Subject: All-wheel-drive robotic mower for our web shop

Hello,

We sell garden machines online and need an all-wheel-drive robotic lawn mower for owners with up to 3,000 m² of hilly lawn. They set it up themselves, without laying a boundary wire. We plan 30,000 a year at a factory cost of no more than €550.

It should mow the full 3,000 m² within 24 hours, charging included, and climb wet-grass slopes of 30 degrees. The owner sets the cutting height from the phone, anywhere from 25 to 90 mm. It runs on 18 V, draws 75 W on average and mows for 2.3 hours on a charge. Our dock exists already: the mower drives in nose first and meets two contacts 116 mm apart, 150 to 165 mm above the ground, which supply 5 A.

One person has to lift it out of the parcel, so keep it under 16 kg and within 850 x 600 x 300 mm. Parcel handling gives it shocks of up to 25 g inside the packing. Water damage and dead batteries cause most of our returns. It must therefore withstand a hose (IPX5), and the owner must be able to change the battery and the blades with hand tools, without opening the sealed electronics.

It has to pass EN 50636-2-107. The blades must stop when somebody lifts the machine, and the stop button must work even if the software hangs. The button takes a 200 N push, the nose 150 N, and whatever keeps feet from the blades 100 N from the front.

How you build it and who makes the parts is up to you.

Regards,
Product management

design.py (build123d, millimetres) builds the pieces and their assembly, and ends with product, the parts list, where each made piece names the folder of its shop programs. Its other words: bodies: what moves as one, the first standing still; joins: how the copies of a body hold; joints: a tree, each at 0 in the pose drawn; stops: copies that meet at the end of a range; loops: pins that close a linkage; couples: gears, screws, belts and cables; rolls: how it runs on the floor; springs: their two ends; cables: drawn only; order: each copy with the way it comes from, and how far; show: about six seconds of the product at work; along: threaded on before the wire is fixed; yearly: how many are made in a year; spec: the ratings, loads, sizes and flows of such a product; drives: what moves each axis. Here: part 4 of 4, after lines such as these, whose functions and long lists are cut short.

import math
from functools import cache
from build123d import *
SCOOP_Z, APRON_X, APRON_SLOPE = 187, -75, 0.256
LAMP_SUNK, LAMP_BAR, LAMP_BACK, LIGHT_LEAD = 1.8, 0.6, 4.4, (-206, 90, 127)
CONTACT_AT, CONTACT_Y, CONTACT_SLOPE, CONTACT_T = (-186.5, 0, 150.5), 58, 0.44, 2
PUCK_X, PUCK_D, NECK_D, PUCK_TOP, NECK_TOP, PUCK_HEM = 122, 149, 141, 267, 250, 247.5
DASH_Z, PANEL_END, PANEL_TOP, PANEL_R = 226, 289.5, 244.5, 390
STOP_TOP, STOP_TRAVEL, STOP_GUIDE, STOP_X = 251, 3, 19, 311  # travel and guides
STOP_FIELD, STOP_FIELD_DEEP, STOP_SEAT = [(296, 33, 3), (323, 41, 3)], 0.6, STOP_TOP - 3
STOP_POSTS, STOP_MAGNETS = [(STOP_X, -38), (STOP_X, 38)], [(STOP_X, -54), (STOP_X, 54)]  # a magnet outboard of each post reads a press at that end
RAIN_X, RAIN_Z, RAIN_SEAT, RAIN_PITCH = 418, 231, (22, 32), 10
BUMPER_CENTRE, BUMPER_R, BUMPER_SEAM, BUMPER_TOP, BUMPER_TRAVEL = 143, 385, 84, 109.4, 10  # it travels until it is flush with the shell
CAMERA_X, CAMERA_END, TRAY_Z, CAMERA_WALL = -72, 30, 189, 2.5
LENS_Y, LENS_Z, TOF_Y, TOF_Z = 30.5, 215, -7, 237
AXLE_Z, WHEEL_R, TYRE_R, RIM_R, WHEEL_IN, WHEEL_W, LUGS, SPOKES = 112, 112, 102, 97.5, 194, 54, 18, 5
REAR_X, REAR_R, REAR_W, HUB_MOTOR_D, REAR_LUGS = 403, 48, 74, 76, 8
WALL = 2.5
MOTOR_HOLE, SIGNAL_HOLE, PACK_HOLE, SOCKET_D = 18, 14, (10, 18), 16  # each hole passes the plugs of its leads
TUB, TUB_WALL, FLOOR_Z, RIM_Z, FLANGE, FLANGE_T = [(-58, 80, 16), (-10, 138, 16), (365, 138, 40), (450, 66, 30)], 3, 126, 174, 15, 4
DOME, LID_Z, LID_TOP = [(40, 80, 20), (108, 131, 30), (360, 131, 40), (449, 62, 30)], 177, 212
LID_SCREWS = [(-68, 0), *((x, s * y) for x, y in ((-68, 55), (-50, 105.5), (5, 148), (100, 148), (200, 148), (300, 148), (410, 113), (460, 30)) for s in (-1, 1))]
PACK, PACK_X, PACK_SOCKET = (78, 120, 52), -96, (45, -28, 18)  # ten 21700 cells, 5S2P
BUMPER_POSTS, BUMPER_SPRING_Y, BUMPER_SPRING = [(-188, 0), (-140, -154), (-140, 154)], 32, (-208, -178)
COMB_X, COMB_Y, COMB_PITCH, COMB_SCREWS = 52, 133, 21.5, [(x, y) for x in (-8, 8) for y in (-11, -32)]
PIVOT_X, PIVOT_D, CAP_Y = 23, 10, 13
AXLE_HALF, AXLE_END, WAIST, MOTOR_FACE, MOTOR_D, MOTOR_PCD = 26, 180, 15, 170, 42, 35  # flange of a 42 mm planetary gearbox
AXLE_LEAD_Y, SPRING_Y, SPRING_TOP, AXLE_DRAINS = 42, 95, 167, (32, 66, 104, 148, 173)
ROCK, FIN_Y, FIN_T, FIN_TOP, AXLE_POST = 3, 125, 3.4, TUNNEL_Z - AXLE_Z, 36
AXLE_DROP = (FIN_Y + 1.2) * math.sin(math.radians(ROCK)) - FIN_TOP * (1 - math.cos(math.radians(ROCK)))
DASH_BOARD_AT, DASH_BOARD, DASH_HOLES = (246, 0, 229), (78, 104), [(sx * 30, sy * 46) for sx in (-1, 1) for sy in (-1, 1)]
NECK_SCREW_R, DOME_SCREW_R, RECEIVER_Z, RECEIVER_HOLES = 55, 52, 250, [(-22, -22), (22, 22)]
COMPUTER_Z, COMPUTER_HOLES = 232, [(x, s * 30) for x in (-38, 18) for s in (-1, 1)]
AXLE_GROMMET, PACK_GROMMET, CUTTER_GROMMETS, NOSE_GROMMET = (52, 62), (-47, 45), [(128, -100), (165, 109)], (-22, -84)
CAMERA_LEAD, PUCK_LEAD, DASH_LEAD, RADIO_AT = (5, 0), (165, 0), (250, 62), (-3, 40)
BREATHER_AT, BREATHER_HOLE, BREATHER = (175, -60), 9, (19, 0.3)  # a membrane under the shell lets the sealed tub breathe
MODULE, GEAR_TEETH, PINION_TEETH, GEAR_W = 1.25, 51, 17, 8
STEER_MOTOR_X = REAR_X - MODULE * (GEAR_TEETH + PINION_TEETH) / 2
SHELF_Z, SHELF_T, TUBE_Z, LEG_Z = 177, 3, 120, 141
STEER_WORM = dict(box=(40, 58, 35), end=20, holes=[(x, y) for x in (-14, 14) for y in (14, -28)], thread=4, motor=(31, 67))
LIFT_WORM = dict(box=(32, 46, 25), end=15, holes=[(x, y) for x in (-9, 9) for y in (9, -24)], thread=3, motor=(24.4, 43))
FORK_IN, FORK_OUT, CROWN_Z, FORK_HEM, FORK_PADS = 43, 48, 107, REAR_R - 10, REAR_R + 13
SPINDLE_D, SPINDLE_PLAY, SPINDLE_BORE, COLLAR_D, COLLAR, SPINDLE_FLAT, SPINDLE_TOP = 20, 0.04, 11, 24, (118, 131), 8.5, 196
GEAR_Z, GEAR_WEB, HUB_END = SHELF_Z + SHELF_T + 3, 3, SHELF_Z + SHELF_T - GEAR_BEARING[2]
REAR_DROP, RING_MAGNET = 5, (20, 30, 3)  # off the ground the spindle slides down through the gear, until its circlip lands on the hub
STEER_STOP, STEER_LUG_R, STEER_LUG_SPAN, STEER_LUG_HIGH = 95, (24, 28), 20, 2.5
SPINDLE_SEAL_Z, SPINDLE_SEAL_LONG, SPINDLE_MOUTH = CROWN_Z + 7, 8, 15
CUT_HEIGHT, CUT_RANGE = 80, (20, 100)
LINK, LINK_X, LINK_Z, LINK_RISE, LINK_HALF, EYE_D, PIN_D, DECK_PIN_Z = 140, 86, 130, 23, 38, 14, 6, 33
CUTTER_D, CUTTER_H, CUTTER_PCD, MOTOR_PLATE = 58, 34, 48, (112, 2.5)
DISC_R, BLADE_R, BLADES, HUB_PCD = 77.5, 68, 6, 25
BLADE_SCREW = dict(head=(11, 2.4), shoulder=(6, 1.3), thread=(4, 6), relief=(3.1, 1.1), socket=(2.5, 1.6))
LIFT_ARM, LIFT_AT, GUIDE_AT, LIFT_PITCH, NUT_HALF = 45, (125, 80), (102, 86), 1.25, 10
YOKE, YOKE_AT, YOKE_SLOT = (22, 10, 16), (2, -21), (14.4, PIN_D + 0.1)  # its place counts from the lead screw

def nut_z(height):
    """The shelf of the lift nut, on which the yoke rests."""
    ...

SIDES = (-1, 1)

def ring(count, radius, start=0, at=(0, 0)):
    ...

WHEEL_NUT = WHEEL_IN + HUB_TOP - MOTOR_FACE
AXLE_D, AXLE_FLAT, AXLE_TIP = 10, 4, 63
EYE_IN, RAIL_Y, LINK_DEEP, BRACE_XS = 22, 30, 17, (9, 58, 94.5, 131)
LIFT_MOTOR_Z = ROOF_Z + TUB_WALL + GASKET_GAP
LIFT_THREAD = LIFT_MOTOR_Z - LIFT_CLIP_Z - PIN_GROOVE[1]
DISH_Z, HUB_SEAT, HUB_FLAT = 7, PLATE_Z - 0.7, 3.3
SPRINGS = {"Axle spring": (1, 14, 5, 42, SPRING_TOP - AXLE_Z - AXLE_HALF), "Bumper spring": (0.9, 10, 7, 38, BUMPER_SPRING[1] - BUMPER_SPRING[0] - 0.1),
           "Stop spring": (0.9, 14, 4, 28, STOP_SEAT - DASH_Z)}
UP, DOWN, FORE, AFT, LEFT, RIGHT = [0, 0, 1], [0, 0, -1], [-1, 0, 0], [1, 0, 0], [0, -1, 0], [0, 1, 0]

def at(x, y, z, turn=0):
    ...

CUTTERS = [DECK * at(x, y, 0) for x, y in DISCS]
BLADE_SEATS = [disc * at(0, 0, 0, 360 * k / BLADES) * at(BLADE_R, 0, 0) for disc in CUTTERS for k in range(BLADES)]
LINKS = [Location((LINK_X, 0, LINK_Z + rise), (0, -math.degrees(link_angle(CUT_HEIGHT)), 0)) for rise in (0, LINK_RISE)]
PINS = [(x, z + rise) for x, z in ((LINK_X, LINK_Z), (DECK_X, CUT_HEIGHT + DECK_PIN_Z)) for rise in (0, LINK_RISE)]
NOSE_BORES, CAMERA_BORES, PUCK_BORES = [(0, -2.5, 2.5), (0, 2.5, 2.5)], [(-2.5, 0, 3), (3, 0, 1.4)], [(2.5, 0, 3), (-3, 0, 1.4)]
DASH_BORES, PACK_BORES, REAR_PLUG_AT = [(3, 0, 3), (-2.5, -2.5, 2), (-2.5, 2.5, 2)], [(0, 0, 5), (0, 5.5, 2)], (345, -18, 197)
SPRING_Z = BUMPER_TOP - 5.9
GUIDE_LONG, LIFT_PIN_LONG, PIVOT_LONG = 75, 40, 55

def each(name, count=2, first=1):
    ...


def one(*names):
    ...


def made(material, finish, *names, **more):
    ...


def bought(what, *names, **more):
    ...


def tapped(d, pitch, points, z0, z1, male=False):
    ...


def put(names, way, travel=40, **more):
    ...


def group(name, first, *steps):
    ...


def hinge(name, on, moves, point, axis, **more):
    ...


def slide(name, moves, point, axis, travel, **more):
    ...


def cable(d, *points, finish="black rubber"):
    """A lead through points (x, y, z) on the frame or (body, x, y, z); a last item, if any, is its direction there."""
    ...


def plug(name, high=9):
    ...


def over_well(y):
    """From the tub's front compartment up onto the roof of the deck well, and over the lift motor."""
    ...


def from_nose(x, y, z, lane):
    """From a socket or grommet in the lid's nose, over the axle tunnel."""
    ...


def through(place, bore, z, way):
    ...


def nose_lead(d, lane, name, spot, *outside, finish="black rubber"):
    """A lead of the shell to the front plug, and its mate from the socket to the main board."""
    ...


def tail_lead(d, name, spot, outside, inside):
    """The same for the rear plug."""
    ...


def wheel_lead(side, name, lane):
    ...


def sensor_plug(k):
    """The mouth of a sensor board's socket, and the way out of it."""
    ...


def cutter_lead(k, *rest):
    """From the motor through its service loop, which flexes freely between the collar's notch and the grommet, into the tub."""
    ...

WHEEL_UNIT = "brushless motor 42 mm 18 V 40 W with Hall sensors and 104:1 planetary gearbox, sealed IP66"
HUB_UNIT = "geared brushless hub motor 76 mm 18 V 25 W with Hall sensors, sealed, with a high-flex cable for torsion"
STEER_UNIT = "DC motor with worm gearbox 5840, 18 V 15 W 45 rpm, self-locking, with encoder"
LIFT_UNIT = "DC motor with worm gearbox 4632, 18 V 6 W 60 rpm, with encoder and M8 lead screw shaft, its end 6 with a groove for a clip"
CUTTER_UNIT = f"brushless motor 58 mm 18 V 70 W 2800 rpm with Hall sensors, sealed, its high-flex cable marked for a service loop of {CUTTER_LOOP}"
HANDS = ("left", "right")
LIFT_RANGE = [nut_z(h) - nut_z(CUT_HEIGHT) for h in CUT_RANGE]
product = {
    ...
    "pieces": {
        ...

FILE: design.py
        **made("acetal (POM)", "white plastic", "Lift nut", threads=tapped(8, LIFT_PITCH, [(0, 0)], -NUT_HALF, NUT_HALF)),
        **made("acetal (POM)", "white plastic", "Lift yoke"),
        **made("TPE", "#242426 rubber", "Tyre"),
        **made("rubber NR", "#242426 rubber", "Rear tyre"),
        **made("silicone", "#9c9ca0 rubber", "Key mat"),
        **made("foam", "black rubber", "Hatch gasket", "Sink gasket", "Lift gasket", "Camera gasket", "Antenna gasket", "Panel gasket", "Battery pad"),
        **made("aluminium 5052-H32", "aluminium", "Motor plate"),
        **made("aluminium A380", "#2c2c30 paint", "Camera housing", "Fork"),
        **made("aluminium A380", "aluminium", "Heat sink", "Disc hub"),
        **made("stainless steel 303", "stainless steel", "Spindle"),
        **made("stainless steel 304", "stainless steel", "Link pin", "Rain electrode", "Battery strap", *SPRINGS),
        **made("stainless steel 304", "stainless steel", "Blade screw", threads=tapped(4, 0.7, [(0, 0)], -BLADE_SCREW["relief"][1], -BLADE_SCREW["thread"][1], True)),
        **made("stainless steel 420", "stainless steel", "Blade"),
        **made("brass C260", "nickel", "Charging contact"),
        **made("FR4", "green", "Main board", "Display board", "Sensor board"),
        **bought("TAPPING 3.9x16", "Lid screw", "Box screw", "Hatch screw", "Comb screw", "Axle screw", "Cap screw", "Skirt screw", "Carrier screw", finish="stainless steel"),
        **bought("TAPPING 3.9x13", "Steering screw", "Strap screw", "Bracket screw", "Cover screw", "Nose screw", "Wing screw", "Bumper screw", finish="stainless steel"),
        **bought("TAPPING 3.9x25", "Shell screw", finish="stainless steel"),
        **bought("TAPPING 2.9x9.5", "Board screw", "Module screw", "Receiver screw", "Dome screw", "Neck screw", "Display screw", "Panel screw", "Stop screw", "Brush screw", "Sensor screw", finish="stainless steel"),
        **bought("TAPPING 2.9x13", "Sink screw", finish="stainless steel"),
        # these and the blade screws come with a locking patch on their threads
        **bought("ISO7380 M4x8", "Gearmotor screw", "Cutter motor screw", "Steering motor screw", "Hub screw", "Disc screw", finish="stainless steel"),
        **bought("ISO4762 M2.5x8", "Bezel screw", "Hood screw", finish="stainless steel"),
        **bought("ISO7045 M3x10", "Lift motor screw", finish="stainless steel"),
        **bought("ISO7045 M3x12", "Camera screw", finish="stainless steel"),
        **bought("ISO7045 M3x6", "Computer screw", finish="stainless steel"),
        **bought("ISO7040 M8", "Wheel nut", finish="stainless steel"),  # tightened to 7 N m
        **bought("ISO7040 M10", "Rear nut", finish="stainless steel"),
        **bought("extra wide washer ISO 7094, 9 x 28 x 3", "Wheel washer", finish="stainless steel", material="stainless steel 304", grams=13),
        **bought("ISO7089 M10", "Rear washer", finish="stainless steel"),
        **bought("thick washer DIN 7349, 4.3 x 12 x 1.6", "Hub washer", finish="stainless steel", material="stainless steel 304", grams=1.2),
        **bought("wide washer ISO 7093, 5.3 x 15", "Bumper washer", finish="stainless steel", material="stainless steel 304", grams=1.5),
        **bought("wide washer ISO 7093, 3.2 x 9", "Stop washer", finish="stainless steel", material="stainless steel 304", grams=0.4),
        **bought("DIN6799 5", "Pin clip", "Lift clip", finish="stainless steel"),
        **bought("circlip DIN 471, 20 x 1.2", "Circlip", finish="blackened steel", material="spring steel", grams=1.3),
        **bought(f"ISO2338 {PIVOT_D}x{PIVOT_LONG}", "Pivot pin", finish="stainless steel"),
        **bought(f"grooved pin ISO 8745, {PIN_D} x {LIFT_PIN_LONG}", "Lift pin", finish="stainless steel", material="stainless steel 303", grams=9),
        **bought(f"grooved pin, {PIN_D} x {GUIDE_LONG}, grooved at one end", "Lift guide", finish="stainless steel", material="stainless steel 303", grams=16.5),
        **bought("flanged polymer plain bearing 10 x 12 x 10, ISO 3547", "Pivot bush", finish="#55555a plastic", material="acetal (POM)", grams=0.7),
        **bought("INSERT M4x6", "Blade insert"),
        **bought("MAGNET 6x3", "Steering magnet", "Stop magnet", "Bumper magnet", "Axle magnet"),
        **bought("neodymium ring magnet 30 x 20 x 3, magnetised along its axis", "Ring magnet", finish="nickel", material="sintered steel", grams=8.8),
        **bought("ORING 42x2", "Steering O-ring"),
        **bought("BEARING 6801", "Wheel bearing outer ring", "Wheel bearing inner ring"),
        **bought("sealed ball bearing 6904-2RS, 20 x 37 x 9", "Steering bearing outer ring", finish="steel", material="bearing steel 100Cr6", grams=25),
        **bought("sealed ball bearing 6904-2RS, 20 x 37 x 9", "Steering bearing inner ring", finish="steel", material="bearing steel 100Cr6", grams=12),
        **bought("sealed ball bearing 6805-2RS, 25 x 37 x 7", "Gear bearing outer ring", finish="steel", material="bearing steel 100Cr6", grams=14),
        **bought("sealed ball bearing 6805-2RS, 25 x 37 x 7", "Gear bearing inner ring", finish="steel", material="bearing steel 100Cr6", grams=8),
        **bought("lip seal 12 x 22 x 4", "Wheel seal", finish="black rubber", material="rubber NBR", grams=2),
        **bought("lip seal 24 x 38 x 5", "Steering seal", finish="black rubber", material="rubber NBR", grams=6),
        **bought("silicone cord 3 mm, joined to a ring", "Lid seal", finish="white rubber", material="silicone", grams=12),
        **{name: {"bought": f"split sealing grommet for a {hole} mm hole in a {wall} mm wall, for leads of {leads}", "finish": "black rubber", "material": "rubber EPDM", "grams": grams}
           for name, hole, wall, leads, grams in (("Battery grommet", "10 x 18", 6, "5 + 2", 1.6), ("Axle grommet", MOTOR_HOLE, 3, 4, 1.9), ("Cutter grommet", MOTOR_HOLE, 3, 5, 1.9), ("Nose grommet", SIGNAL_HOLE, 3, "2.5 + 2.5", 1.1),
                                                  ("Camera grommet", SIGNAL_HOLE, 5, "3 + 1.4", 1.5), ("Antenna grommet", SIGNAL_HOLE, 3, "3 + 1.4", 1.1), ("Panel grommet", SIGNAL_HOLE, 3, "3 + 2 + 2", 1.1))},
        **bought(f"self-adhesive pressure vent, ePTFE membrane on a PET carrier ring, {BREATHER[0]} across for a hole of {BREATHER_HOLE}, IP67", "Vent membrane", finish="white plastic", material="PET", grams=0.1),
        **bought("split sealing insert of a cable gland, 11 x 8, for a lead of 3.5", "Spindle seal", finish="black rubber", material="rubber EPDM", grams=0.8),
        **bought("panel socket M16, keyed, 14 poles, 5 A, IP67, with its seal and leads", "Lid socket", finish="black plastic", material="PA6-GF30", grams=8, threads=tapped(SOCKET_D, 1, [(0, 0)], -1.5, -9, True)),
        **bought("lock nut M16 x 1 of a panel socket, 19 x 3", "Socket nut", finish="nickel", material="brass C360", grams=3, threads=tapped(SOCKET_D, 1, [(0, 0)], 0, 3)),
        **bought("push-in angle plug, keyed, 14 poles, 5 A, IP67, moulded onto its leads", "Shell plug", finish="black plastic", material="PA6", grams=12),
        **bought("keyed battery plug, 2 poles of 30 A and 2 signal poles", "Battery plug", finish="#d8b020 plastic", material="PA6", grams=5),
        **bought("round in-line motor plug and socket 9 x 30, keyed, 8 poles, 5 A", "Rear motor plug", finish="black plastic", material="PA6", grams=4),
        **bought("self-adhesive antenna for 4G and Wi-Fi, 50 x 16, with coaxial lead", "Radio antenna", finish="black plastic", material="FR4", grams=2),
        **bought("acrylic thermal gap pad 2 mm, 3 W/mK, self-adhesive on one side", "Thermal pad", finish="grey rubber", material="rubber", grams=8),
        **bought("lithium-ion battery pack 18 V 10 Ah with protection board and thermistor", "Battery", finish="black plastic", material="ABS", grams=980),
        **bought("sealed LED strip 18 V 1 W, white", "Left light strip", "Right light strip", finish="white plastic", material="TPU", grams=2),
        **bought("cover glass 1.5 mm, cut to outline", "Camera window", finish="clear", material="glass", grams=15),
        **bought("cover glass 0.55 mm, cut to outline", "Display window", finish="clear", material="glass", grams=2.3),
        **bought("stereo camera module with time-of-flight sensor 5 V 2 W", "Camera module", finish="#16323c plastic", material="PC", grams=35),
        **bought("vision computer module 10 TOPS 5 V 6 W with Wi-Fi and 4G", "Vision computer", finish="aluminium", material="aluminium 6061-T6", grams=85),
        **bought("RTK satellite receiver module with patch antenna 5 V 0.6 W", "Satellite receiver", finish="#d8cdb4 plastic", material="FR4", grams=48),
        **bought("LCD module 62 x 22 with backlight 3.3 V 0.1 W", "Display", finish="#c4cad0 plastic", material="glass", grams=18),
        **bought(WHEEL_UNIT, "Wheel gearmotor", finish="steel", material="steel C45", grams=700, threads=tapped(4, 0.7, ring(4, MOTOR_PCD / 2, 45), 0, -9)),
        **bought(WHEEL_UNIT, "Wheel shaft", finish="stainless steel", material="stainless steel 420", grams=60, threads=tapped(8, 1.25, [(0, 0)], WHEEL_NUT - 1, WHEEL_NUT + 14.5, True)),
        **bought(HUB_UNIT, "Hub motor axle", finish="stainless steel", material="stainless steel 420", grams=560,
                 threads=[t for s in SIDES for t in tapped(AXLE_D, 1.5, [(0, 0)], s * (FORK_OUT - 1), s * AXLE_TIP, True)]),
        **bought(HUB_UNIT, "Hub motor shell", finish="#2c2c30 paint", material="aluminium A380", grams=390),
        **bought(STEER_UNIT, "Steering motor", finish="steel", material="steel C45", grams=350, threads=tapped(4, 0.7, STEER_WORM["holes"], 0, -8)),
        **bought(STEER_UNIT, "Steering motor shaft", finish="steel", material="steel C45", grams=10),
        **bought(LIFT_UNIT, "Lift motor", finish="steel", material="steel C45", grams=165, threads=tapped(3, 0.5, LIFT_WORM["holes"], 0, -8)),
        **bought(LIFT_UNIT, "Lift screw", finish="stainless steel", material="stainless steel 303", grams=24, threads=tapped(8, LIFT_PITCH, [(0, 0)], 3, LIFT_THREAD, True)),
        **bought(CUTTER_UNIT, "Cutter motor", finish="aluminium", material="aluminium A380", grams=390, threads=tapped(4, 0.7, ring(4, CUTTER_PCD / 2, 45), 0, 8)),
        **bought(CUTTER_UNIT, "Cutter shaft", finish="stainless steel", material="stainless steel 420", grams=14, threads=tapped(4, 0.7, [(0, 0)], DISH_Z + 1, DISH_Z + 12)),
    },
    "bodies": {
        "frame": ["Tub-1"],
        "axle pin": one("Pivot pin"),
        "axle": [*one("Upper axle housing", "Lower axle housing", "Axle magnet"), *each("Axle screw", 8), *each("Gearmotor screw", 8),
                 *(c for n in ("Pivot bush", "Wheel gearmotor", "Bearing cap", "Wheel bearing outer ring", "Wheel seal") for c in each(n))],
        **{f"{hand} wheel": [f"{n}-{k}" for n in ("Wheel shaft", "Wheel bearing inner ring", "Wheel hub", "Rim", "Tyre", "Wheel washer", "Wheel nut", "Wheel cover")] for k, hand in enumerate(HANDS, 1)},
        "steering gear": one("Steering gear", "Steering magnet", "Gear bearing inner ring", "Steering bearing inner ring"),
        "fork": [*one("Fork", "Spindle", "Spindle seal", "Circlip", "Ring magnet", "Hub motor axle"), *each("Rear washer"), *each("Rear nut")],
        "steering pinion": one("Steering motor shaft", "Steering pinion"),
        "rear wheel": one("Hub motor shell", "Rear tyre"),
        "lift nut": one("Lift nut"),
        "lift yoke": one("Lift yoke"),
        "lift screw": one("Lift screw", "Lift clip"),
        "lower link": ["Deck link-1"],
        "upper link": ["Deck link-2", "Lift pin-1"],
        "deck": [*one("Deck guard", "Deck carrier"), *each("Carrier screw", 6), *each("Motor plate"), *each("Cutter motor"), *each("Cutter motor screw", 8), *each("Link pin", 2, 3), *each("Pin clip", 2, 3)],
        **{f"{hand} disc": [*(f"{n}-{k + 1}" for n in ("Cutter shaft", "Disc hub", "Hub washer", "Hub screw", "Disc")), *each("Disc screw", 3, 3 * k + 1),
                            *each("Blade insert", BLADES, BLADES * k + 1), *each("Blade screw", BLADES, BLADES * k + 1)] for k, hand in enumerate(HANDS)},
        **{f"blade {k}": [f"Blade-{k}"] for k in range(1, 2 * BLADES + 1)},
        "bumper": [*one("Bumper centre", "Left bumper wing", "Right bumper wing"), *each("Bumper magnet"), *each("Wing screw", 4)],
        "stop key": [*one("Stop key"), *each("Stop magnet"), *each("Stop washer"), *each("Stop screw")],
    },
    "joins": [
        *([c, "Shell-1", "glue"] for c in [*one("Left headlight", "Right headlight", "Left bonnet insert", "Right bonnet insert", "Rain sensor"), *each("Contact seat")]),
        ["Left light strip-1", "Left headlight-1", "glue"], ["Right light strip-1", "Right headlight-1", "glue"], ["Camera window-1", "Camera bezel-1", "glue"],
        ["Camera bezel-1", "Camera housing-1", "glue"], ["Display window-1", "Panel-1", "glue"], ["Battery pad-1", "Battery-1", "glue"], ["Thermal pad-1", "Heat sink-1", "glue"],
        ["Keypad film-1", "Panel-1", "glue"], ["Key mat-1", "Panel-1", "press"], ["Display-1", "Display board-1", "solder"], ["Rear tyre-1", "Hub motor shell-1", "glue"],
        *([c, "Stop key-1", "glue"] for c in each("Stop magnet")), ["Bumper magnet-1", "Left bumper wing-1", "press"], ["Bumper magnet-2", "Right bumper wing-1", "press"],
        ["Circlip-1", "Spindle-1", "snap"], ["Ring magnet-1", "Spindle-1", "glue"], ["Steering magnet-1", "Steering gear-1", "glue"], ["Axle magnet-1", "Upper axle housing-1", "glue"],
        ["Radio antenna-1", "Antenna neck-1", "glue"], ["Vent membrane-1", "Lid-1", "glue"], ["Battery plug-1", "Battery-1", "press"], ["Gear bearing inner ring-1", "Steering gear-1", "press"],
        *([f"{a}-{k}", f"{b}-{k}", how] for k in (1, 2) for a, b, how in (
            ("Tyre", "Rim", "overmould"), ("Wheel cover", "Rim", "snap"), ("Charging contact", "Contact seat", "glue"), ("Wheel bearing outer ring", "Bearing cap", "press"),
            ("Wheel seal", "Bearing cap", "press"), ("Wheel hub", "Rim", "press"), ("Shell plug", "Lid socket", "press"))),
        *([f"Wheel bearing inner ring-{k}", f"Wheel shaft-{k}", "glue"] for k in (1, 2)),  # bearing retaining compound of medium strength, with activator; wiped off the seal's track
        *([c, "Rain sensor-1", "glue"] for c in each("Rain electrode")),
        *([c, "Steering housing-1", "press"] for c in one("Steering bearing outer ring", "Gear bearing outer ring", "Steering seal")),
        *([c, "Spindle-1", "press"] for c in one("Fork", "Spindle seal")),  # the fork sits on a knurl
        ["Steering pinion-1", "Steering motor shaft-1", "glue"], ["Lift pin-1", "Deck link-2", "press"], ["Lift guide-1", "Tub-1", "press"],
        *([f"Blade insert-{k + 1}", f"Disc-{k // BLADES + 1}", "press"] for k in range(2 * BLADES)),  # knurled inserts, set hot
    ],
    "joints": [
        slide("front drop", "axle pin", (0, 0, AXLE_Z), DOWN, [0, AXLE_DROP], holds_by="load", lifted=True),  # the mower's weight keeps both drops shut
        hinge("rock", "axle pin", "axle", (0, 0, AXLE_Z), AFT, range=[-ROCK, ROCK], after={"front drop": AXLE_DROP}, lifted=True),
        *(hinge(f"{hand} wheel", "axle", f"{hand} wheel", (0, s * WHEEL_IN, AXLE_Z), LEFT) for hand, s in zip(HANDS, SIDES)),
        hinge("steering", "frame", "steering gear", (REAR_X, 0, SHELF_Z), UP, range=[-STEER_STOP, STEER_STOP]),
        slide("rear drop", "fork", (REAR_X, 0, SHELF_Z), DOWN, [0, REAR_DROP], on="steering gear", holds_by="load", lifted=True),
        hinge("steering pinion", "frame", "steering pinion", (STEER_MOTOR_X, 0, SHELF_Z), UP),
        hinge("rear wheel", "fork", "rear wheel", (REAR_X, 0, REAR_R), LEFT),
        slide("lift", "lift nut", (*LIFT_AT, nut_z(CUT_HEIGHT)), UP, LIFT_RANGE),
        hinge("lift screw", "frame", "lift screw", (*LIFT_AT, LIFT_MOTOR_Z), UP),
        slide("float", "lift yoke", (LIFT_AT[0] + YOKE_AT[0], LIFT_AT[1] + YOKE_AT[1], nut_z(CUT_HEIGHT)), UP, [0, LIFT_RANGE[1]], on="lift nut", holds_by="load"),  # the deck's weight lays the yoke on the nut, and the ground lifts it
        hinge("upper link", "frame", "upper link", (LINK_X, 0, LINK_Z + LINK_RISE), LEFT),
        hinge("lower link", "frame", "lower link", (LINK_X, 0, LINK_Z), LEFT),
        hinge("deck", "upper link", "deck", (PINS[3][0], 0, PINS[3][1]), LEFT),
        *(hinge(f"{hand} disc", "deck", f"{hand} disc", disc.position, UP) for hand, disc in zip(HANDS, CUTTERS)),
        *(hinge(f"blade {k + 1}", f"{HANDS[k // BLADES]} disc", f"blade {k + 1}", seat.position, UP, holds_by="load") for k, seat in enumerate(BLADE_SEATS)),  # they swing freely and fly out
        slide("bumper", "bumper", (*BUMPER_POSTS[0], BUMPER_TOP), AFT, [0, BUMPER_TRAVEL]),
        slide("stop key", "stop key", (STOP_X, 0, DASH_Z), DOWN, [0, STOP_TRAVEL]),
    ],
    "stops": [
        {"joint": "front drop", "at": 0, "between": ["Upper axle housing-1", "Tub-1"]}, {"joint": "front drop", "at": AXLE_DROP, "between": ["Pivot pin-1", "Pivot cap-1"]},
        {"joint": "rear drop", "at": 0, "between": ["Spindle-1", "Steering bearing inner ring-1"]}, {"joint": "rear drop", "at": REAR_DROP, "between": ["Circlip-1", "Steering gear-1"]},
        *({"joint": "rock", "at": s * ROCK, "between": ["Upper axle housing-1", "Tub-1"]} for s in SIDES),
        *({"joint": "steering", "at": s * STEER_STOP, "between": ["Steering gear-1", "Steering housing-1"]} for s in SIDES),
        {"joint": "lift", "at": LIFT_RANGE[0], "between": ["Lift nut-1", "Lift clip-1"]}, {"joint": "lift", "at": LIFT_RANGE[1], "between": ["Lift nut-1", "Tub-1"]},
        {"joint": "float", "at": 0, "between": ["Lift yoke-1", "Lift nut-1"]}, {"joint": "float", "at": LIFT_RANGE[1], "between": ["Lift yoke-1", "Tub-1"]},
        *({"joint": "bumper", "at": end, "between": ["Bumper centre-1", "Battery box-1"]} for end in (0, BUMPER_TRAVEL)),
        {"joint": "stop key", "at": 0, "between": ["Stop washer-1", "Shell-1"]}, {"joint": "stop key", "at": STOP_TRAVEL, "between": ["Stop key-1", "Shell-1"]},
    ],
    "loops": [{"between": ["lower link", "deck"], "at": [PINS[2][0], 0, PINS[2][1]], "axis": LEFT},
              {"between": ["lift yoke", "upper link"], "type": "slot", "along": AFT, "at": list((LINKS[1] * at(LIFT_ARM, EYE_IN + LIFT_PIN_LONG - 5, 0)).position), "axis": LEFT}],
    "couples": [
        {"follows": "steering pinion", "drive": "steering", "ratio": -GEAR_TEETH / PINION_TEETH, "between": ["Steering pinion-1", "Steering gear-1"]},
        {"follows": "lift", "drive": "lift screw", "ratio": -LIFT_PITCH / 360, "between": ["Lift nut-1", "Lift screw-1"]},
    ],
    "springs": [
        *({"copy": f"Axle spring-{k}", "from": ["axle", [0, s * SPRING_Y, AXLE_Z + AXLE_HALF]], "to": ["frame", [0, s * SPRING_Y, SPRING_TOP]]} for k, s in enumerate(SIDES, 1)),
        *({"copy": f"Bumper spring-{k}", "from": ["bumper", [BUMPER_SPRING[0], s * BUMPER_SPRING_Y, SPRING_Z]], "to": ["frame", [BUMPER_SPRING[1] - 0.1, s * BUMPER_SPRING_Y, SPRING_Z]]} for k, s in enumerate(SIDES, 1)),
        *({"copy": f"Stop spring-{k}", "from": ["frame", [x, y, DASH_Z]], "to": ["stop key", [x, y, STOP_SEAT]]} for k, (x, y) in enumerate(STOP_POSTS, 1)),
    ],
    "drives": [
        *({"joint": f"{hand} wheel", "by": [f"Wheel gearmotor-{k}", f"Wheel shaft-{k}"], "rated": 5.5, "peak": 12, "speed": 230} for k, hand in enumerate(HANDS, 1)),
        {"joint": "rear wheel", "by": one("Hub motor axle", "Hub motor shell"), "rated": 2, "peak": 4, "speed": 540},
        {"joint": "steering", "by": one("Steering motor", "Steering motor shaft"), "rated": 2.4, "peak": 4, "speed": 90},
        {"joint": "lift screw", "by": one("Lift motor", "Lift screw"), "rated": 0.25, "peak": 0.5, "speed": 360},
        *({"joint": f"{hand} disc", "by": [f"Cutter motor-{k}", f"Cutter shaft-{k}"], "rated": 0.22, "peak": 0.3, "speed": 16800} for k, hand in enumerate(HANDS, 1)),
    ],
    "rolls": {"along": FORE, "wheels": [["left wheel", "Tyre-1"], ["right wheel", "Tyre-2"], ["rear wheel", "Rear tyre-1"]]},
    # Rails, all on the main board:
    #   18 V from the battery (20 V full) through a 20 A fuse, a shunt and the main switch, a MOSFET that the power key closes and the controller holds; switched off, nothing draws current
    #   The dock charges with 5 A through the contacts, a 7 A fuse, a clamp and a switch that the controller opens on the pack's thermistor, voltage or current
    #   5 V 3 A from a step-down converter: vision computer, satellite receiver, Hall sensors of the brushless motors
    #   Battery and dock each feed that converter through a diode, so the dock wakes the controller even when the pack is flat
    #   3.3 V 0.5 A from a linear regulator: controller, inertial sensor, display board, sensor boards, encoders
    # Left, right and rear wheel, left and right cutter: a three-phase bridge each, limited to 5, 5, 3.2, 5.5 and 5.5 A, one lead of 3 phases and 5 Hall wires;
    #   they brake by shorting the windings, also while the controller is reset; it holds the pack's lasting current under 15 A
    # Steering and lift motor: an H-bridge each, limited to 1 A and 0.5 A, one lead with the encoder's wires; their worms hold them, and the lift finds its zero on the clip of its lead screw
    # Stop key: two magnets and two linear Hall sensors, 14 mT at rest and 26 mT at least at one of them wherever the key is pressed home. The display board holds RUN high only while both read
    #   7 to 20 mT, so a lost magnet or a broken lead stops too. RUN low clears a latch, which shuts the three buffers ahead of all seven bridges until the start key is pressed; panel lead
    # Lift: a linear Hall sensor over the front axle (14 to 3 mT as it drops) and one beside the spindle's ring magnet (23 to 9 mT); either stops the blades. Tilt: the inertial sensor
    # Bumper: a linear Hall sensor over each wing (10 to under 3 mT); it backs up the camera, which slows the mower before an obstacle. Steering zero: a linear Hall sensor
    # Rain electrodes: an analogue input. Light strips: one low-side switch. Wi-Fi and 4G: an antenna in the plastic neck of the puck
    # All boards are varnished after soldering; the small plugs on them are not drawn
    # The shell's leads are long enough for its two plugs to be put in while it is held 120 above its place
    "cables": [
        cable(5, (PACK_X + PACK_SOCKET[0], PACK_SOCKET[1] + 7.5, 80, RIGHT), (-49, 25, 78, RIGHT), (*PACK_GROMMET, 100, UP), (*PACK_GROMMET, 141, UP), (-28, PACK_GROMMET[1], 161, AFT),
              *over_well(PACK_GROMMET[1]), plug("battery", 11)),
        cable(2, (PACK_X + PACK_SOCKET[0], PACK_SOCKET[1] + 7.5, 75.5, RIGHT), (-49, 28, 73.5, RIGHT), *(through(PACK_GROMMET, PACK_BORES[1], z, UP) for z in (98, 141)),
              (-28, PACK_GROMMET[1] + PACK_BORES[1][1], 161, AFT), *over_well(PACK_GROMMET[1] + PACK_BORES[1][1]), plug("pack sense", 7)),  # the pack's thermistor
        *nose_lead(2.5, 38, "dock", (1.5, 2.5), (CONTACT_AT[0] + 3, CONTACT_Y, 135, AFT), (-160, 50, 140), (-132, 20, 142), (-112, 50, 150), finish="red plastic"),
        *nose_lead(2.5, 35, "dock", (-1.5, 2.5), (CONTACT_AT[0] + 3, -CONTACT_Y, 135, AFT), (-160, -55, 142), (-122, -10, 146), (-106, 52, 155)),
        *nose_lead(2, 32, "left light", (3, -0.5), (LIGHT_LEAD[0], -LIGHT_LEAD[1], LIGHT_LEAD[2], (0.5, 0.5, 0.7)), (-180, -76, 140), (-150, -62, 146), (-116, -10, 150), (-102, 52, 158)),
        *nose_lead(2, 53, "right light", (-3, -0.5), (*LIGHT_LEAD, (0.5, -0.5, 0.7)), (-180, 76, 140), (-150, 70, 146), (-132, 118, 148), (-108, 100, 158)),
        *nose_lead(3, 26, "camera", (0, -2.5), through(CAMERA_LEAD, CAMERA_BORES[0], COMPUTER_Z - 9, DOWN), through(CAMERA_LEAD, CAMERA_BORES[0], SCOOP_Z - 1, DOWN), (-8, 0, 179, FORE), (-45, -12, 179, FORE),
                   (-76, -20, 179, FORE), (-100, 0, 168), (-100, 55, 166)),
        cable(2.5, sensor_plug(0), (-140, -92, 140), (-110, -88, 156), (-78, -86, 182), (-40, -86.5, 189, AFT), through(NOSE_GROMMET, NOSE_BORES[0], LID_Z + 2, DOWN),
              *from_nose(*through(NOSE_GROMMET, NOSE_BORES[0], RIM_Z - 6, DOWN)[:3], -30), plug("left bumper", 7)),
        cable(2.5, sensor_plug(1), (-193, 90, 134, LEFT), (-180, 74, 134), (-164, 20, 136), (-135, -55, 140), (-108, -78, 156), (-78, -81, 182), (-40, -81.5, 189, AFT),
              through(NOSE_GROMMET, NOSE_BORES[1], LID_Z + 2, DOWN), *from_nose(*through(NOSE_GROMMET, NOSE_BORES[1], RIM_Z - 6, DOWN)[:3], -20), plug("right bumper", 7)),
        cable(2.5, sensor_plug(4), *over_well(14.5), plug("front lift", 7)),
        cable(0.4, (CAMERA_X + 7.6, 0, LENS_Z, AFT), (-32, 0, COMPUTER_Z - 6, AFT), finish="orange plastic"),
        cable(1.4, through(CAMERA_LEAD, CAMERA_BORES[1], COMPUTER_Z - 9, DOWN), through(CAMERA_LEAD, CAMERA_BORES[1], SCOOP_Z - 3, DOWN), (14, 0, 179, AFT), (32, 0, 179, AFT), (39, 0, 186, (0.3, 0, 1)),
              (47, 0, 209, (0.3, 0, 1)), (58, 0, 214, AFT), (152, 0, 214, AFT), through(PUCK_LEAD, PUCK_BORES[1], DASH_Z - 5, UP), through(PUCK_LEAD, PUCK_BORES[1], DASH_Z + 3, UP),
              (PUCK_X + 33, 12, 235), (PUCK_X + 31, 33, 233), (PUCK_X + RADIO_AT[0] + 22, RADIO_AT[1], DASH_Z + WALL + 1.5, FORE)),
        *tail_lead(3, "antenna", (-2.5, -1.5), [(PUCK_X + 22, 0, RECEIVER_Z, DOWN), (PUCK_X + 33.5, 0, 239.5, AFT), through(PUCK_LEAD, PUCK_BORES[0], 229, DOWN),
                                                through(PUCK_LEAD, PUCK_BORES[0], DASH_Z - 3, DOWN), (178, -2, 214, AFT), (270, -26, 214), (330, -26, 214), (354, -4, 219)], [(290, 30, 197), (215, 14, 197)]),

        *tail_lead(3, "panel", (1, -2.5), [(DASH_LEAD[0], DASH_BOARD[1] / 2 - 0.5, DASH_BOARD_AT[2] + 4, RIGHT), through(DASH_LEAD, DASH_BORES[0], DASH_Z, DOWN), through(DASH_LEAD, DASH_BORES[0], DASH_Z - 3, DOWN),
                                           (261, 57, 214, (0.8, -0.6, 0)), (285, 5, 214), (325, -18, 214), (352, -2, 216)], [(300, 56, 196), (268, 66, 197)]),
        *(lead for s in SIDES for lead in tail_lead(1.5, "rain", (1.5 + s, 2), [(RAIN_X, s * RAIN_PITCH / 2, RAIN_Z - 6, DOWN), (RAIN_X - 3, s * 5 - 6, 218, (-0.4, -1, 0)), (400 - s, -62, 220), (368 - s, -62, 222),
                                                                                (360 + s, -10, 224)], [(318, 30 + s, 195), (298, 0 + s, 197)])),
        wheel_lead(-1, "left drive", -56), wheel_lead(1, "right drive", -38),
        cutter_lead(0, (151, CUTTER_GROMMETS[0][1], 198, AFT), (190, -94, 198, AFT), plug("left cutter", 12)),
        cutter_lead(1, (185, 105, 198, AFT), (225, 50, 199), (280, -70, 199), plug("right cutter", 12)),
        cable(3.5, ("fork", REAR_X, 40.4, REAR_R + 7.5, UP), ("fork", REAR_X, 40, CROWN_Z - 13, UP), ("fork", REAR_X, 29.5, CROWN_Z - 2, LEFT), ("fork", REAR_X, 10.5, CROWN_Z - 3.5, LEFT),
              ("fork", REAR_X, 0, SPINDLE_SEAL_Z, UP), ("fork", REAR_X, 0, SPINDLE_SEAL_Z + SPINDLE_SEAL_LONG, UP), (REAR_X + 3, 0, HUB_END, UP), (REAR_X - 4.5, 0, SPINDLE_TOP, (-1, 0, 1)),
              (375, -7, 203, (-1, -0.55, -0.15)), (*REAR_PLUG_AT, FORE)),
        cable(3.5, (REAR_PLUG_AT[0] - 30, *REAR_PLUG_AT[1:], FORE), (298, -32, 198), plug("rear drive", 12)),
        cable(3, (STEER_MOTOR_X, -105, SHELF_Z - 17.5, LEFT), (348, -117, 164, FORE), (333, -100, 178), (316, -56, 186), (304, 4, 191), plug("steering", 7)),
        cable(2.5, sensor_plug(2), (370, -42, 196), (315, -34, 192), plug("rear lift", 7)),
        cable(2.5, sensor_plug(3), (423, 47, 196, RIGHT), (408, 66, 197, FORE), (345, 70, 197), plug("steering sensor", 7)),
        cable(2, sensor_plug(5), (280, -55, 219), (240, 0, 219), (238, 48, 215), through(DASH_LEAD, DASH_BORES[1], DASH_Z - 4, UP), through(DASH_LEAD, DASH_BORES[1], DASH_Z + 1, UP),
              (DASH_LEAD[0] - 14, DASH_BOARD[1] / 2 + 0.5, DASH_BOARD_AT[2] + 4, LEFT)),
        cable(2, sensor_plug(6), (329, 78, 218, RIGHT), (316, 93, 217, FORE), (258, 78, 215), through(DASH_LEAD, DASH_BORES[2], DASH_Z - 4, UP), through(DASH_LEAD, DASH_BORES[2], DASH_Z + 1, UP),
              (232, 62, 234), (DASH_LEAD[0] - 23, DASH_BOARD[1] / 2 + 0.5, DASH_BOARD_AT[2] + 4, LEFT)),
        cable(3, (LIFT_AT[0], LIFT_AT[1] - 74, LIFT_MOTOR_Z + 12.5, LEFT), (137, -9, 190, AFT), (170, 0, 197), (200, 45, 198), plug("lift", 7)),
    ],
    "order": [
        {"put": one("Tub")},
        put(["Sensor board-5"], UP), put(each("Sensor screw", 2, 9), UP), put(one("Sink gasket"), UP), put(one("Heat sink"), UP), put(each("Sink screw", 4), UP),
        put(one("Lift guide"), DOWN, 85), put(one("Lift gasket"), UP), put(one("Lift motor", "Lift screw"), UP, 90), put(each("Lift motor screw", 4), DOWN, 70),
        *(step for k, out in ((1, LEFT), (2, RIGHT)) for step in (
            group(f"drive {k}", [f"Wheel gearmotor-{k}", f"Wheel shaft-{k}"], put([f"Bearing cap-{k}"], out, 60), put(each("Gearmotor screw", 4, 4 * k - 3), out),
                  put([f"Wheel bearing outer ring-{k}", f"Wheel bearing inner ring-{k}"], out, 60), put([f"Wheel seal-{k}"], out, 60)),)),
        group("front axle", one("Upper axle housing"), put(one("Axle magnet"), UP), put(["@drive 1"], DOWN, 60), put(["@drive 2"], DOWN, 60), put(each("Pivot bush"), DOWN), put(one("Lower axle housing"), DOWN),
              put(each("Axle screw", 8), DOWN), put(one("Pivot pin"), FORE, 70)),
        put(each("Axle spring"), DOWN, 50), put(["@front axle"], DOWN, 60), put(each("Pivot cap"), DOWN), put(each("Cap screw", 4), DOWN),
        # the gear's bearing is backed through the empty tube while the gear is pressed in
        group("steering head", one("Steering housing"), put(one("Gear bearing outer ring", "Gear bearing inner ring"), UP), put(one("Steering motor", "Steering motor shaft"), DOWN, 70),
              put(each("Steering motor screw", 4), UP), put(one("Steering pinion"), UP), put(one("Steering gear"), UP), put(one("Steering magnet"), UP),
              put(one("Steering bearing outer ring", "Steering bearing inner ring"), DOWN), put(one("Steering seal"), DOWN)),
        put(one("Steering O-ring"), UP, 60), put(["@steering head"], UP, 70), put(each("Steering screw", 4), UP, 60),
        group("rear wheel", one("Hub motor axle", "Hub motor shell"), put(one("Rear tyre"), LEFT, 100)),
        # the hub motor's plug is passed up the spindle before the split seal goes in round its lead
        group("rear fork", one("Fork"), put(one("Spindle"), UP), put(one("Spindle seal"), DOWN), put(["@rear wheel"], DOWN, 70),
              *(put([f"{n}-{k}"], out) for n in ("Rear washer", "Rear nut") for k, out in ((1, LEFT), (2, RIGHT)))),
        put(["@rear fork"], DOWN, 100), put(one("Circlip"), UP), put(one("Ring magnet"), UP), put(one("Rear motor plug"), UP),
        put(each("Sensor board", 2, 3), UP), put(each("Sensor screw", 4, 5), UP),
        *(group(f"disc {k + 1}", [f"Disc-{k + 1}"], put(each("Blade insert", BLADES, BLADES * k + 1), DOWN), put(each("Blade", BLADES, BLADES * k + 1), DOWN),
                put(each("Blade screw", BLADES, BLADES * k + 1), DOWN)) for k in (0, 1)),
        group("upper link", ["Deck link-2"], put(one("Lift pin"), RIGHT)),
        group("linkage", one("Link bracket"), put(["@upper link"], DOWN, 60), put(["Deck link-1"], DOWN, 60), put(one("Deck carrier"), DOWN, 70),
              put(each("Link pin", 4), LEFT, 100), put(each("Pin clip", 4), AFT, 12), put(one("Lift yoke"), RIGHT, 30)),
        put(["@linkage"], DOWN, 70), put(each("Bracket screw", 4), DOWN, 60), put(one("Lift nut"), DOWN, 60), put(one("Lift clip"), AFT, 12), put(one("Lift cover"), DOWN, 70), put(each("Cover screw"), DOWN, 60),
        # the motors' leads leave sideways above the guard, so the motors are set into it from above
        group("cutters", one("Deck guard"), put(each("Motor plate"), DOWN), *(put([f"Cutter motor-{k}", f"Cutter shaft-{k}"], UP) for k in (1, 2)),
              put(each("Cutter motor screw", 8), DOWN), *(put(each(n), DOWN) for n in ("Disc hub", "Hub washer", "Hub screw"))),
        put(["@cutters"], DOWN, 70), put(each("Carrier screw", 6), DOWN),
        put([*each("Axle grommet"), *each("Cutter grommet")], UP, 10),  # each cutter grommet is closed on the mark of its lead, which sets the service loop
        put(one("Thermal pad"), UP), put(one("Main board"), UP), put(each("Board screw", 8), UP),
        put(one("Battery box"), DOWN), put(each("Box screw", 4), DOWN, 80), put(one("Battery grommet"), UP, 12), put(each("Sensor board"), UP), put(each("Sensor screw", 4), UP),
        group("lid", one("Lid"), put(each("Lid socket"), UP), put(each("Socket nut"), DOWN), put(one("Nose grommet"), UP, 10), put(one("Vent membrane"), UP)),
        put(one("Lid seal"), UP), put(["@lid"], UP, 50), put(each("Lid screw", len(LID_SCREWS)), UP), put(each("Shell plug"), UP),
        group("camera face", one("Camera bezel"), put(one("Camera window"), FORE), put(one("Camera module"), AFT), put(each("Module screw"), AFT)),
        group("camera", one("Camera housing"), put(one("Vision computer"), DOWN, 70), put(each("Computer screw", 4), DOWN, 60), put(["@camera face"], FORE),
              put(each("Bezel screw", 4), FORE), put(one("Camera hood"), UP), put(each("Hood screw"), FORE)),
        group("antenna", one("Antenna neck"), put(one("Radio antenna"), UP), put(one("Satellite receiver"), UP), put(each("Receiver screw"), UP), put(["Antenna gasket-2"], UP),
              put(one("Antenna dome"), UP), put(each("Dome screw", 3), DOWN)),
        group("display", one("Display board"), put(one("Display"), UP)),
        group("panel", one("Panel"), put(one("Keypad film"), UP), put(one("Display window"), UP), put(one("Key mat"), DOWN), put(["@display"], DOWN), put(each("Display screw", 4), DOWN)),
        group("stop key", one("Stop key"), put(each("Stop magnet"), DOWN)),
        group("shell", one("Shell"), put(one("Left headlight", "Right headlight"), AFT, 15), put(one("Left light strip", "Right light strip"), AFT, 15),
              put(one("Left bonnet insert", "Right bonnet insert"), UP), put(each("Contact seat"), UP), put(each("Charging contact"), UP), put(one("Rain sensor"), UP),
              put(each("Rain electrode"), UP), put(one("Camera tray"), UP, 70), put(one("Camera grommet", "Antenna grommet", "Panel grommet"), UP, 12),
              put(one("Camera gasket", "Panel gasket", "Antenna gasket"), UP, 60), put(["@camera"], UP, 70), put(each("Camera screw", 4), DOWN),
              put(["@panel"], UP), put(each("Panel screw", 4), DOWN), put(["@antenna"], UP), put(each("Neck screw", 3), DOWN),
              put(each("Stop spring"), UP), put(["@stop key"], UP), put(each("Stop washer"), DOWN), put(each("Stop screw"), DOWN),
              put(each("Sensor board", 2, 6), DOWN), put(each("Sensor screw", 4, 11), DOWN)),
        put(["@shell"], UP, 120), put(each("Shell screw", 4), DOWN, 60), put(each("Nose screw"), DOWN),
        put(each("Guard comb"), DOWN), put(each("Comb screw", 8), DOWN),
        group("skirt", one("Skirt"), put(each("Wheel brush"), AFT), put(each("Brush screw", 4), FORE)),
        put(["@skirt"], DOWN, 80), put(each("Skirt screw", 6), DOWN, 70),
        group("bumper", one("Bumper centre"), put(one("Left bumper wing", "Right bumper wing"), DOWN), put(each("Wing screw", 4), DOWN), put(each("Bumper magnet"), UP), put(each("Bumper spring"), UP)),
        put(["@bumper"], DOWN, 70), put(each("Bumper washer", 3), DOWN), put(each("Bumper screw", 3), DOWN, 50),
        # each tyre is moulded round its rim, and each circlip and pin clip is sprung on
        *(step for k, out in ((1, LEFT), (2, RIGHT)) for step in (
            group(f"wheel {k}", [f"Rim-{k}"], put([f"Tyre-{k}"], out, 60), put([f"Wheel hub-{k}"], [-v for v in out])), put([f"@wheel {k}"], out, 80), put([f"Wheel washer-{k}"], out), put([f"Wheel nut-{k}"], out), put([f"Wheel cover-{k}"], out))),
        put(["@disc 1"], DOWN), put(["@disc 2"], DOWN), put(each("Disc screw", 6), DOWN),
        group("battery", one("Battery"), put(one("Battery pad"), UP)), put(["@battery"], DOWN, 70), put(one("Battery strap"), DOWN, 60), put(each("Strap screw"), DOWN, 60), put(one("Battery plug"), DOWN),
        put(one("Hatch gasket"), DOWN), put(one("Battery hatch"), DOWN), put(each("Hatch screw", 4), DOWN),
    ],
    "show": [
        {"move": {"lift screw": 3600, "float": 0}, "seconds": 1.2},
        {"light": True, "seconds": 0.2},
        {"move": {"roll": 450, "left disc": 2160, "right disc": -2160}, "seconds": 2, "steady": True},
        {"move": {"bumper": BUMPER_TRAVEL, "left disc": 2520, "right disc": -2520}, "seconds": 0.3},
        {"move": {"bumper": 0, "steering": 60, "left disc": 3240, "right disc": -3240}, "seconds": 0.7},
        {"move": {"steering": -60, "left disc": 4320, "right disc": -4320}, "seconds": 1},
        {"move": {"stop key": STOP_TRAVEL}, "seconds": 0.2},
        {"move": {"steering": 0, "lift screw": 0, "float": 0, "stop key": 0}, "seconds": 0.9},
    ],
    "spec": {"size": [741, 513, 267], "grams": 14500, "volts": 18, "watts": 75, "ip": 5, "run_hours": 2.3,
             "work": [{"drive": "lift screw", "by": "motor", "out": "lift", "travel": LIFT_PITCH, "newtons": 60, "rated": 250}],
             "loads": [{"joint": "left wheel", "newton_metres": 12}, {"joint": "steering", "newton_metres": 4}, {"on": "Bumper centre-1", "newtons": 150, "way": AFT},
                       {"on": "Stop key-1", "newtons": 200, "way": DOWN}, {"on": "Guard comb-1", "newtons": 100, "way": AFT, "at": [COMB_X, COMB_Y - COMB_PITCH, 62]}]},
}
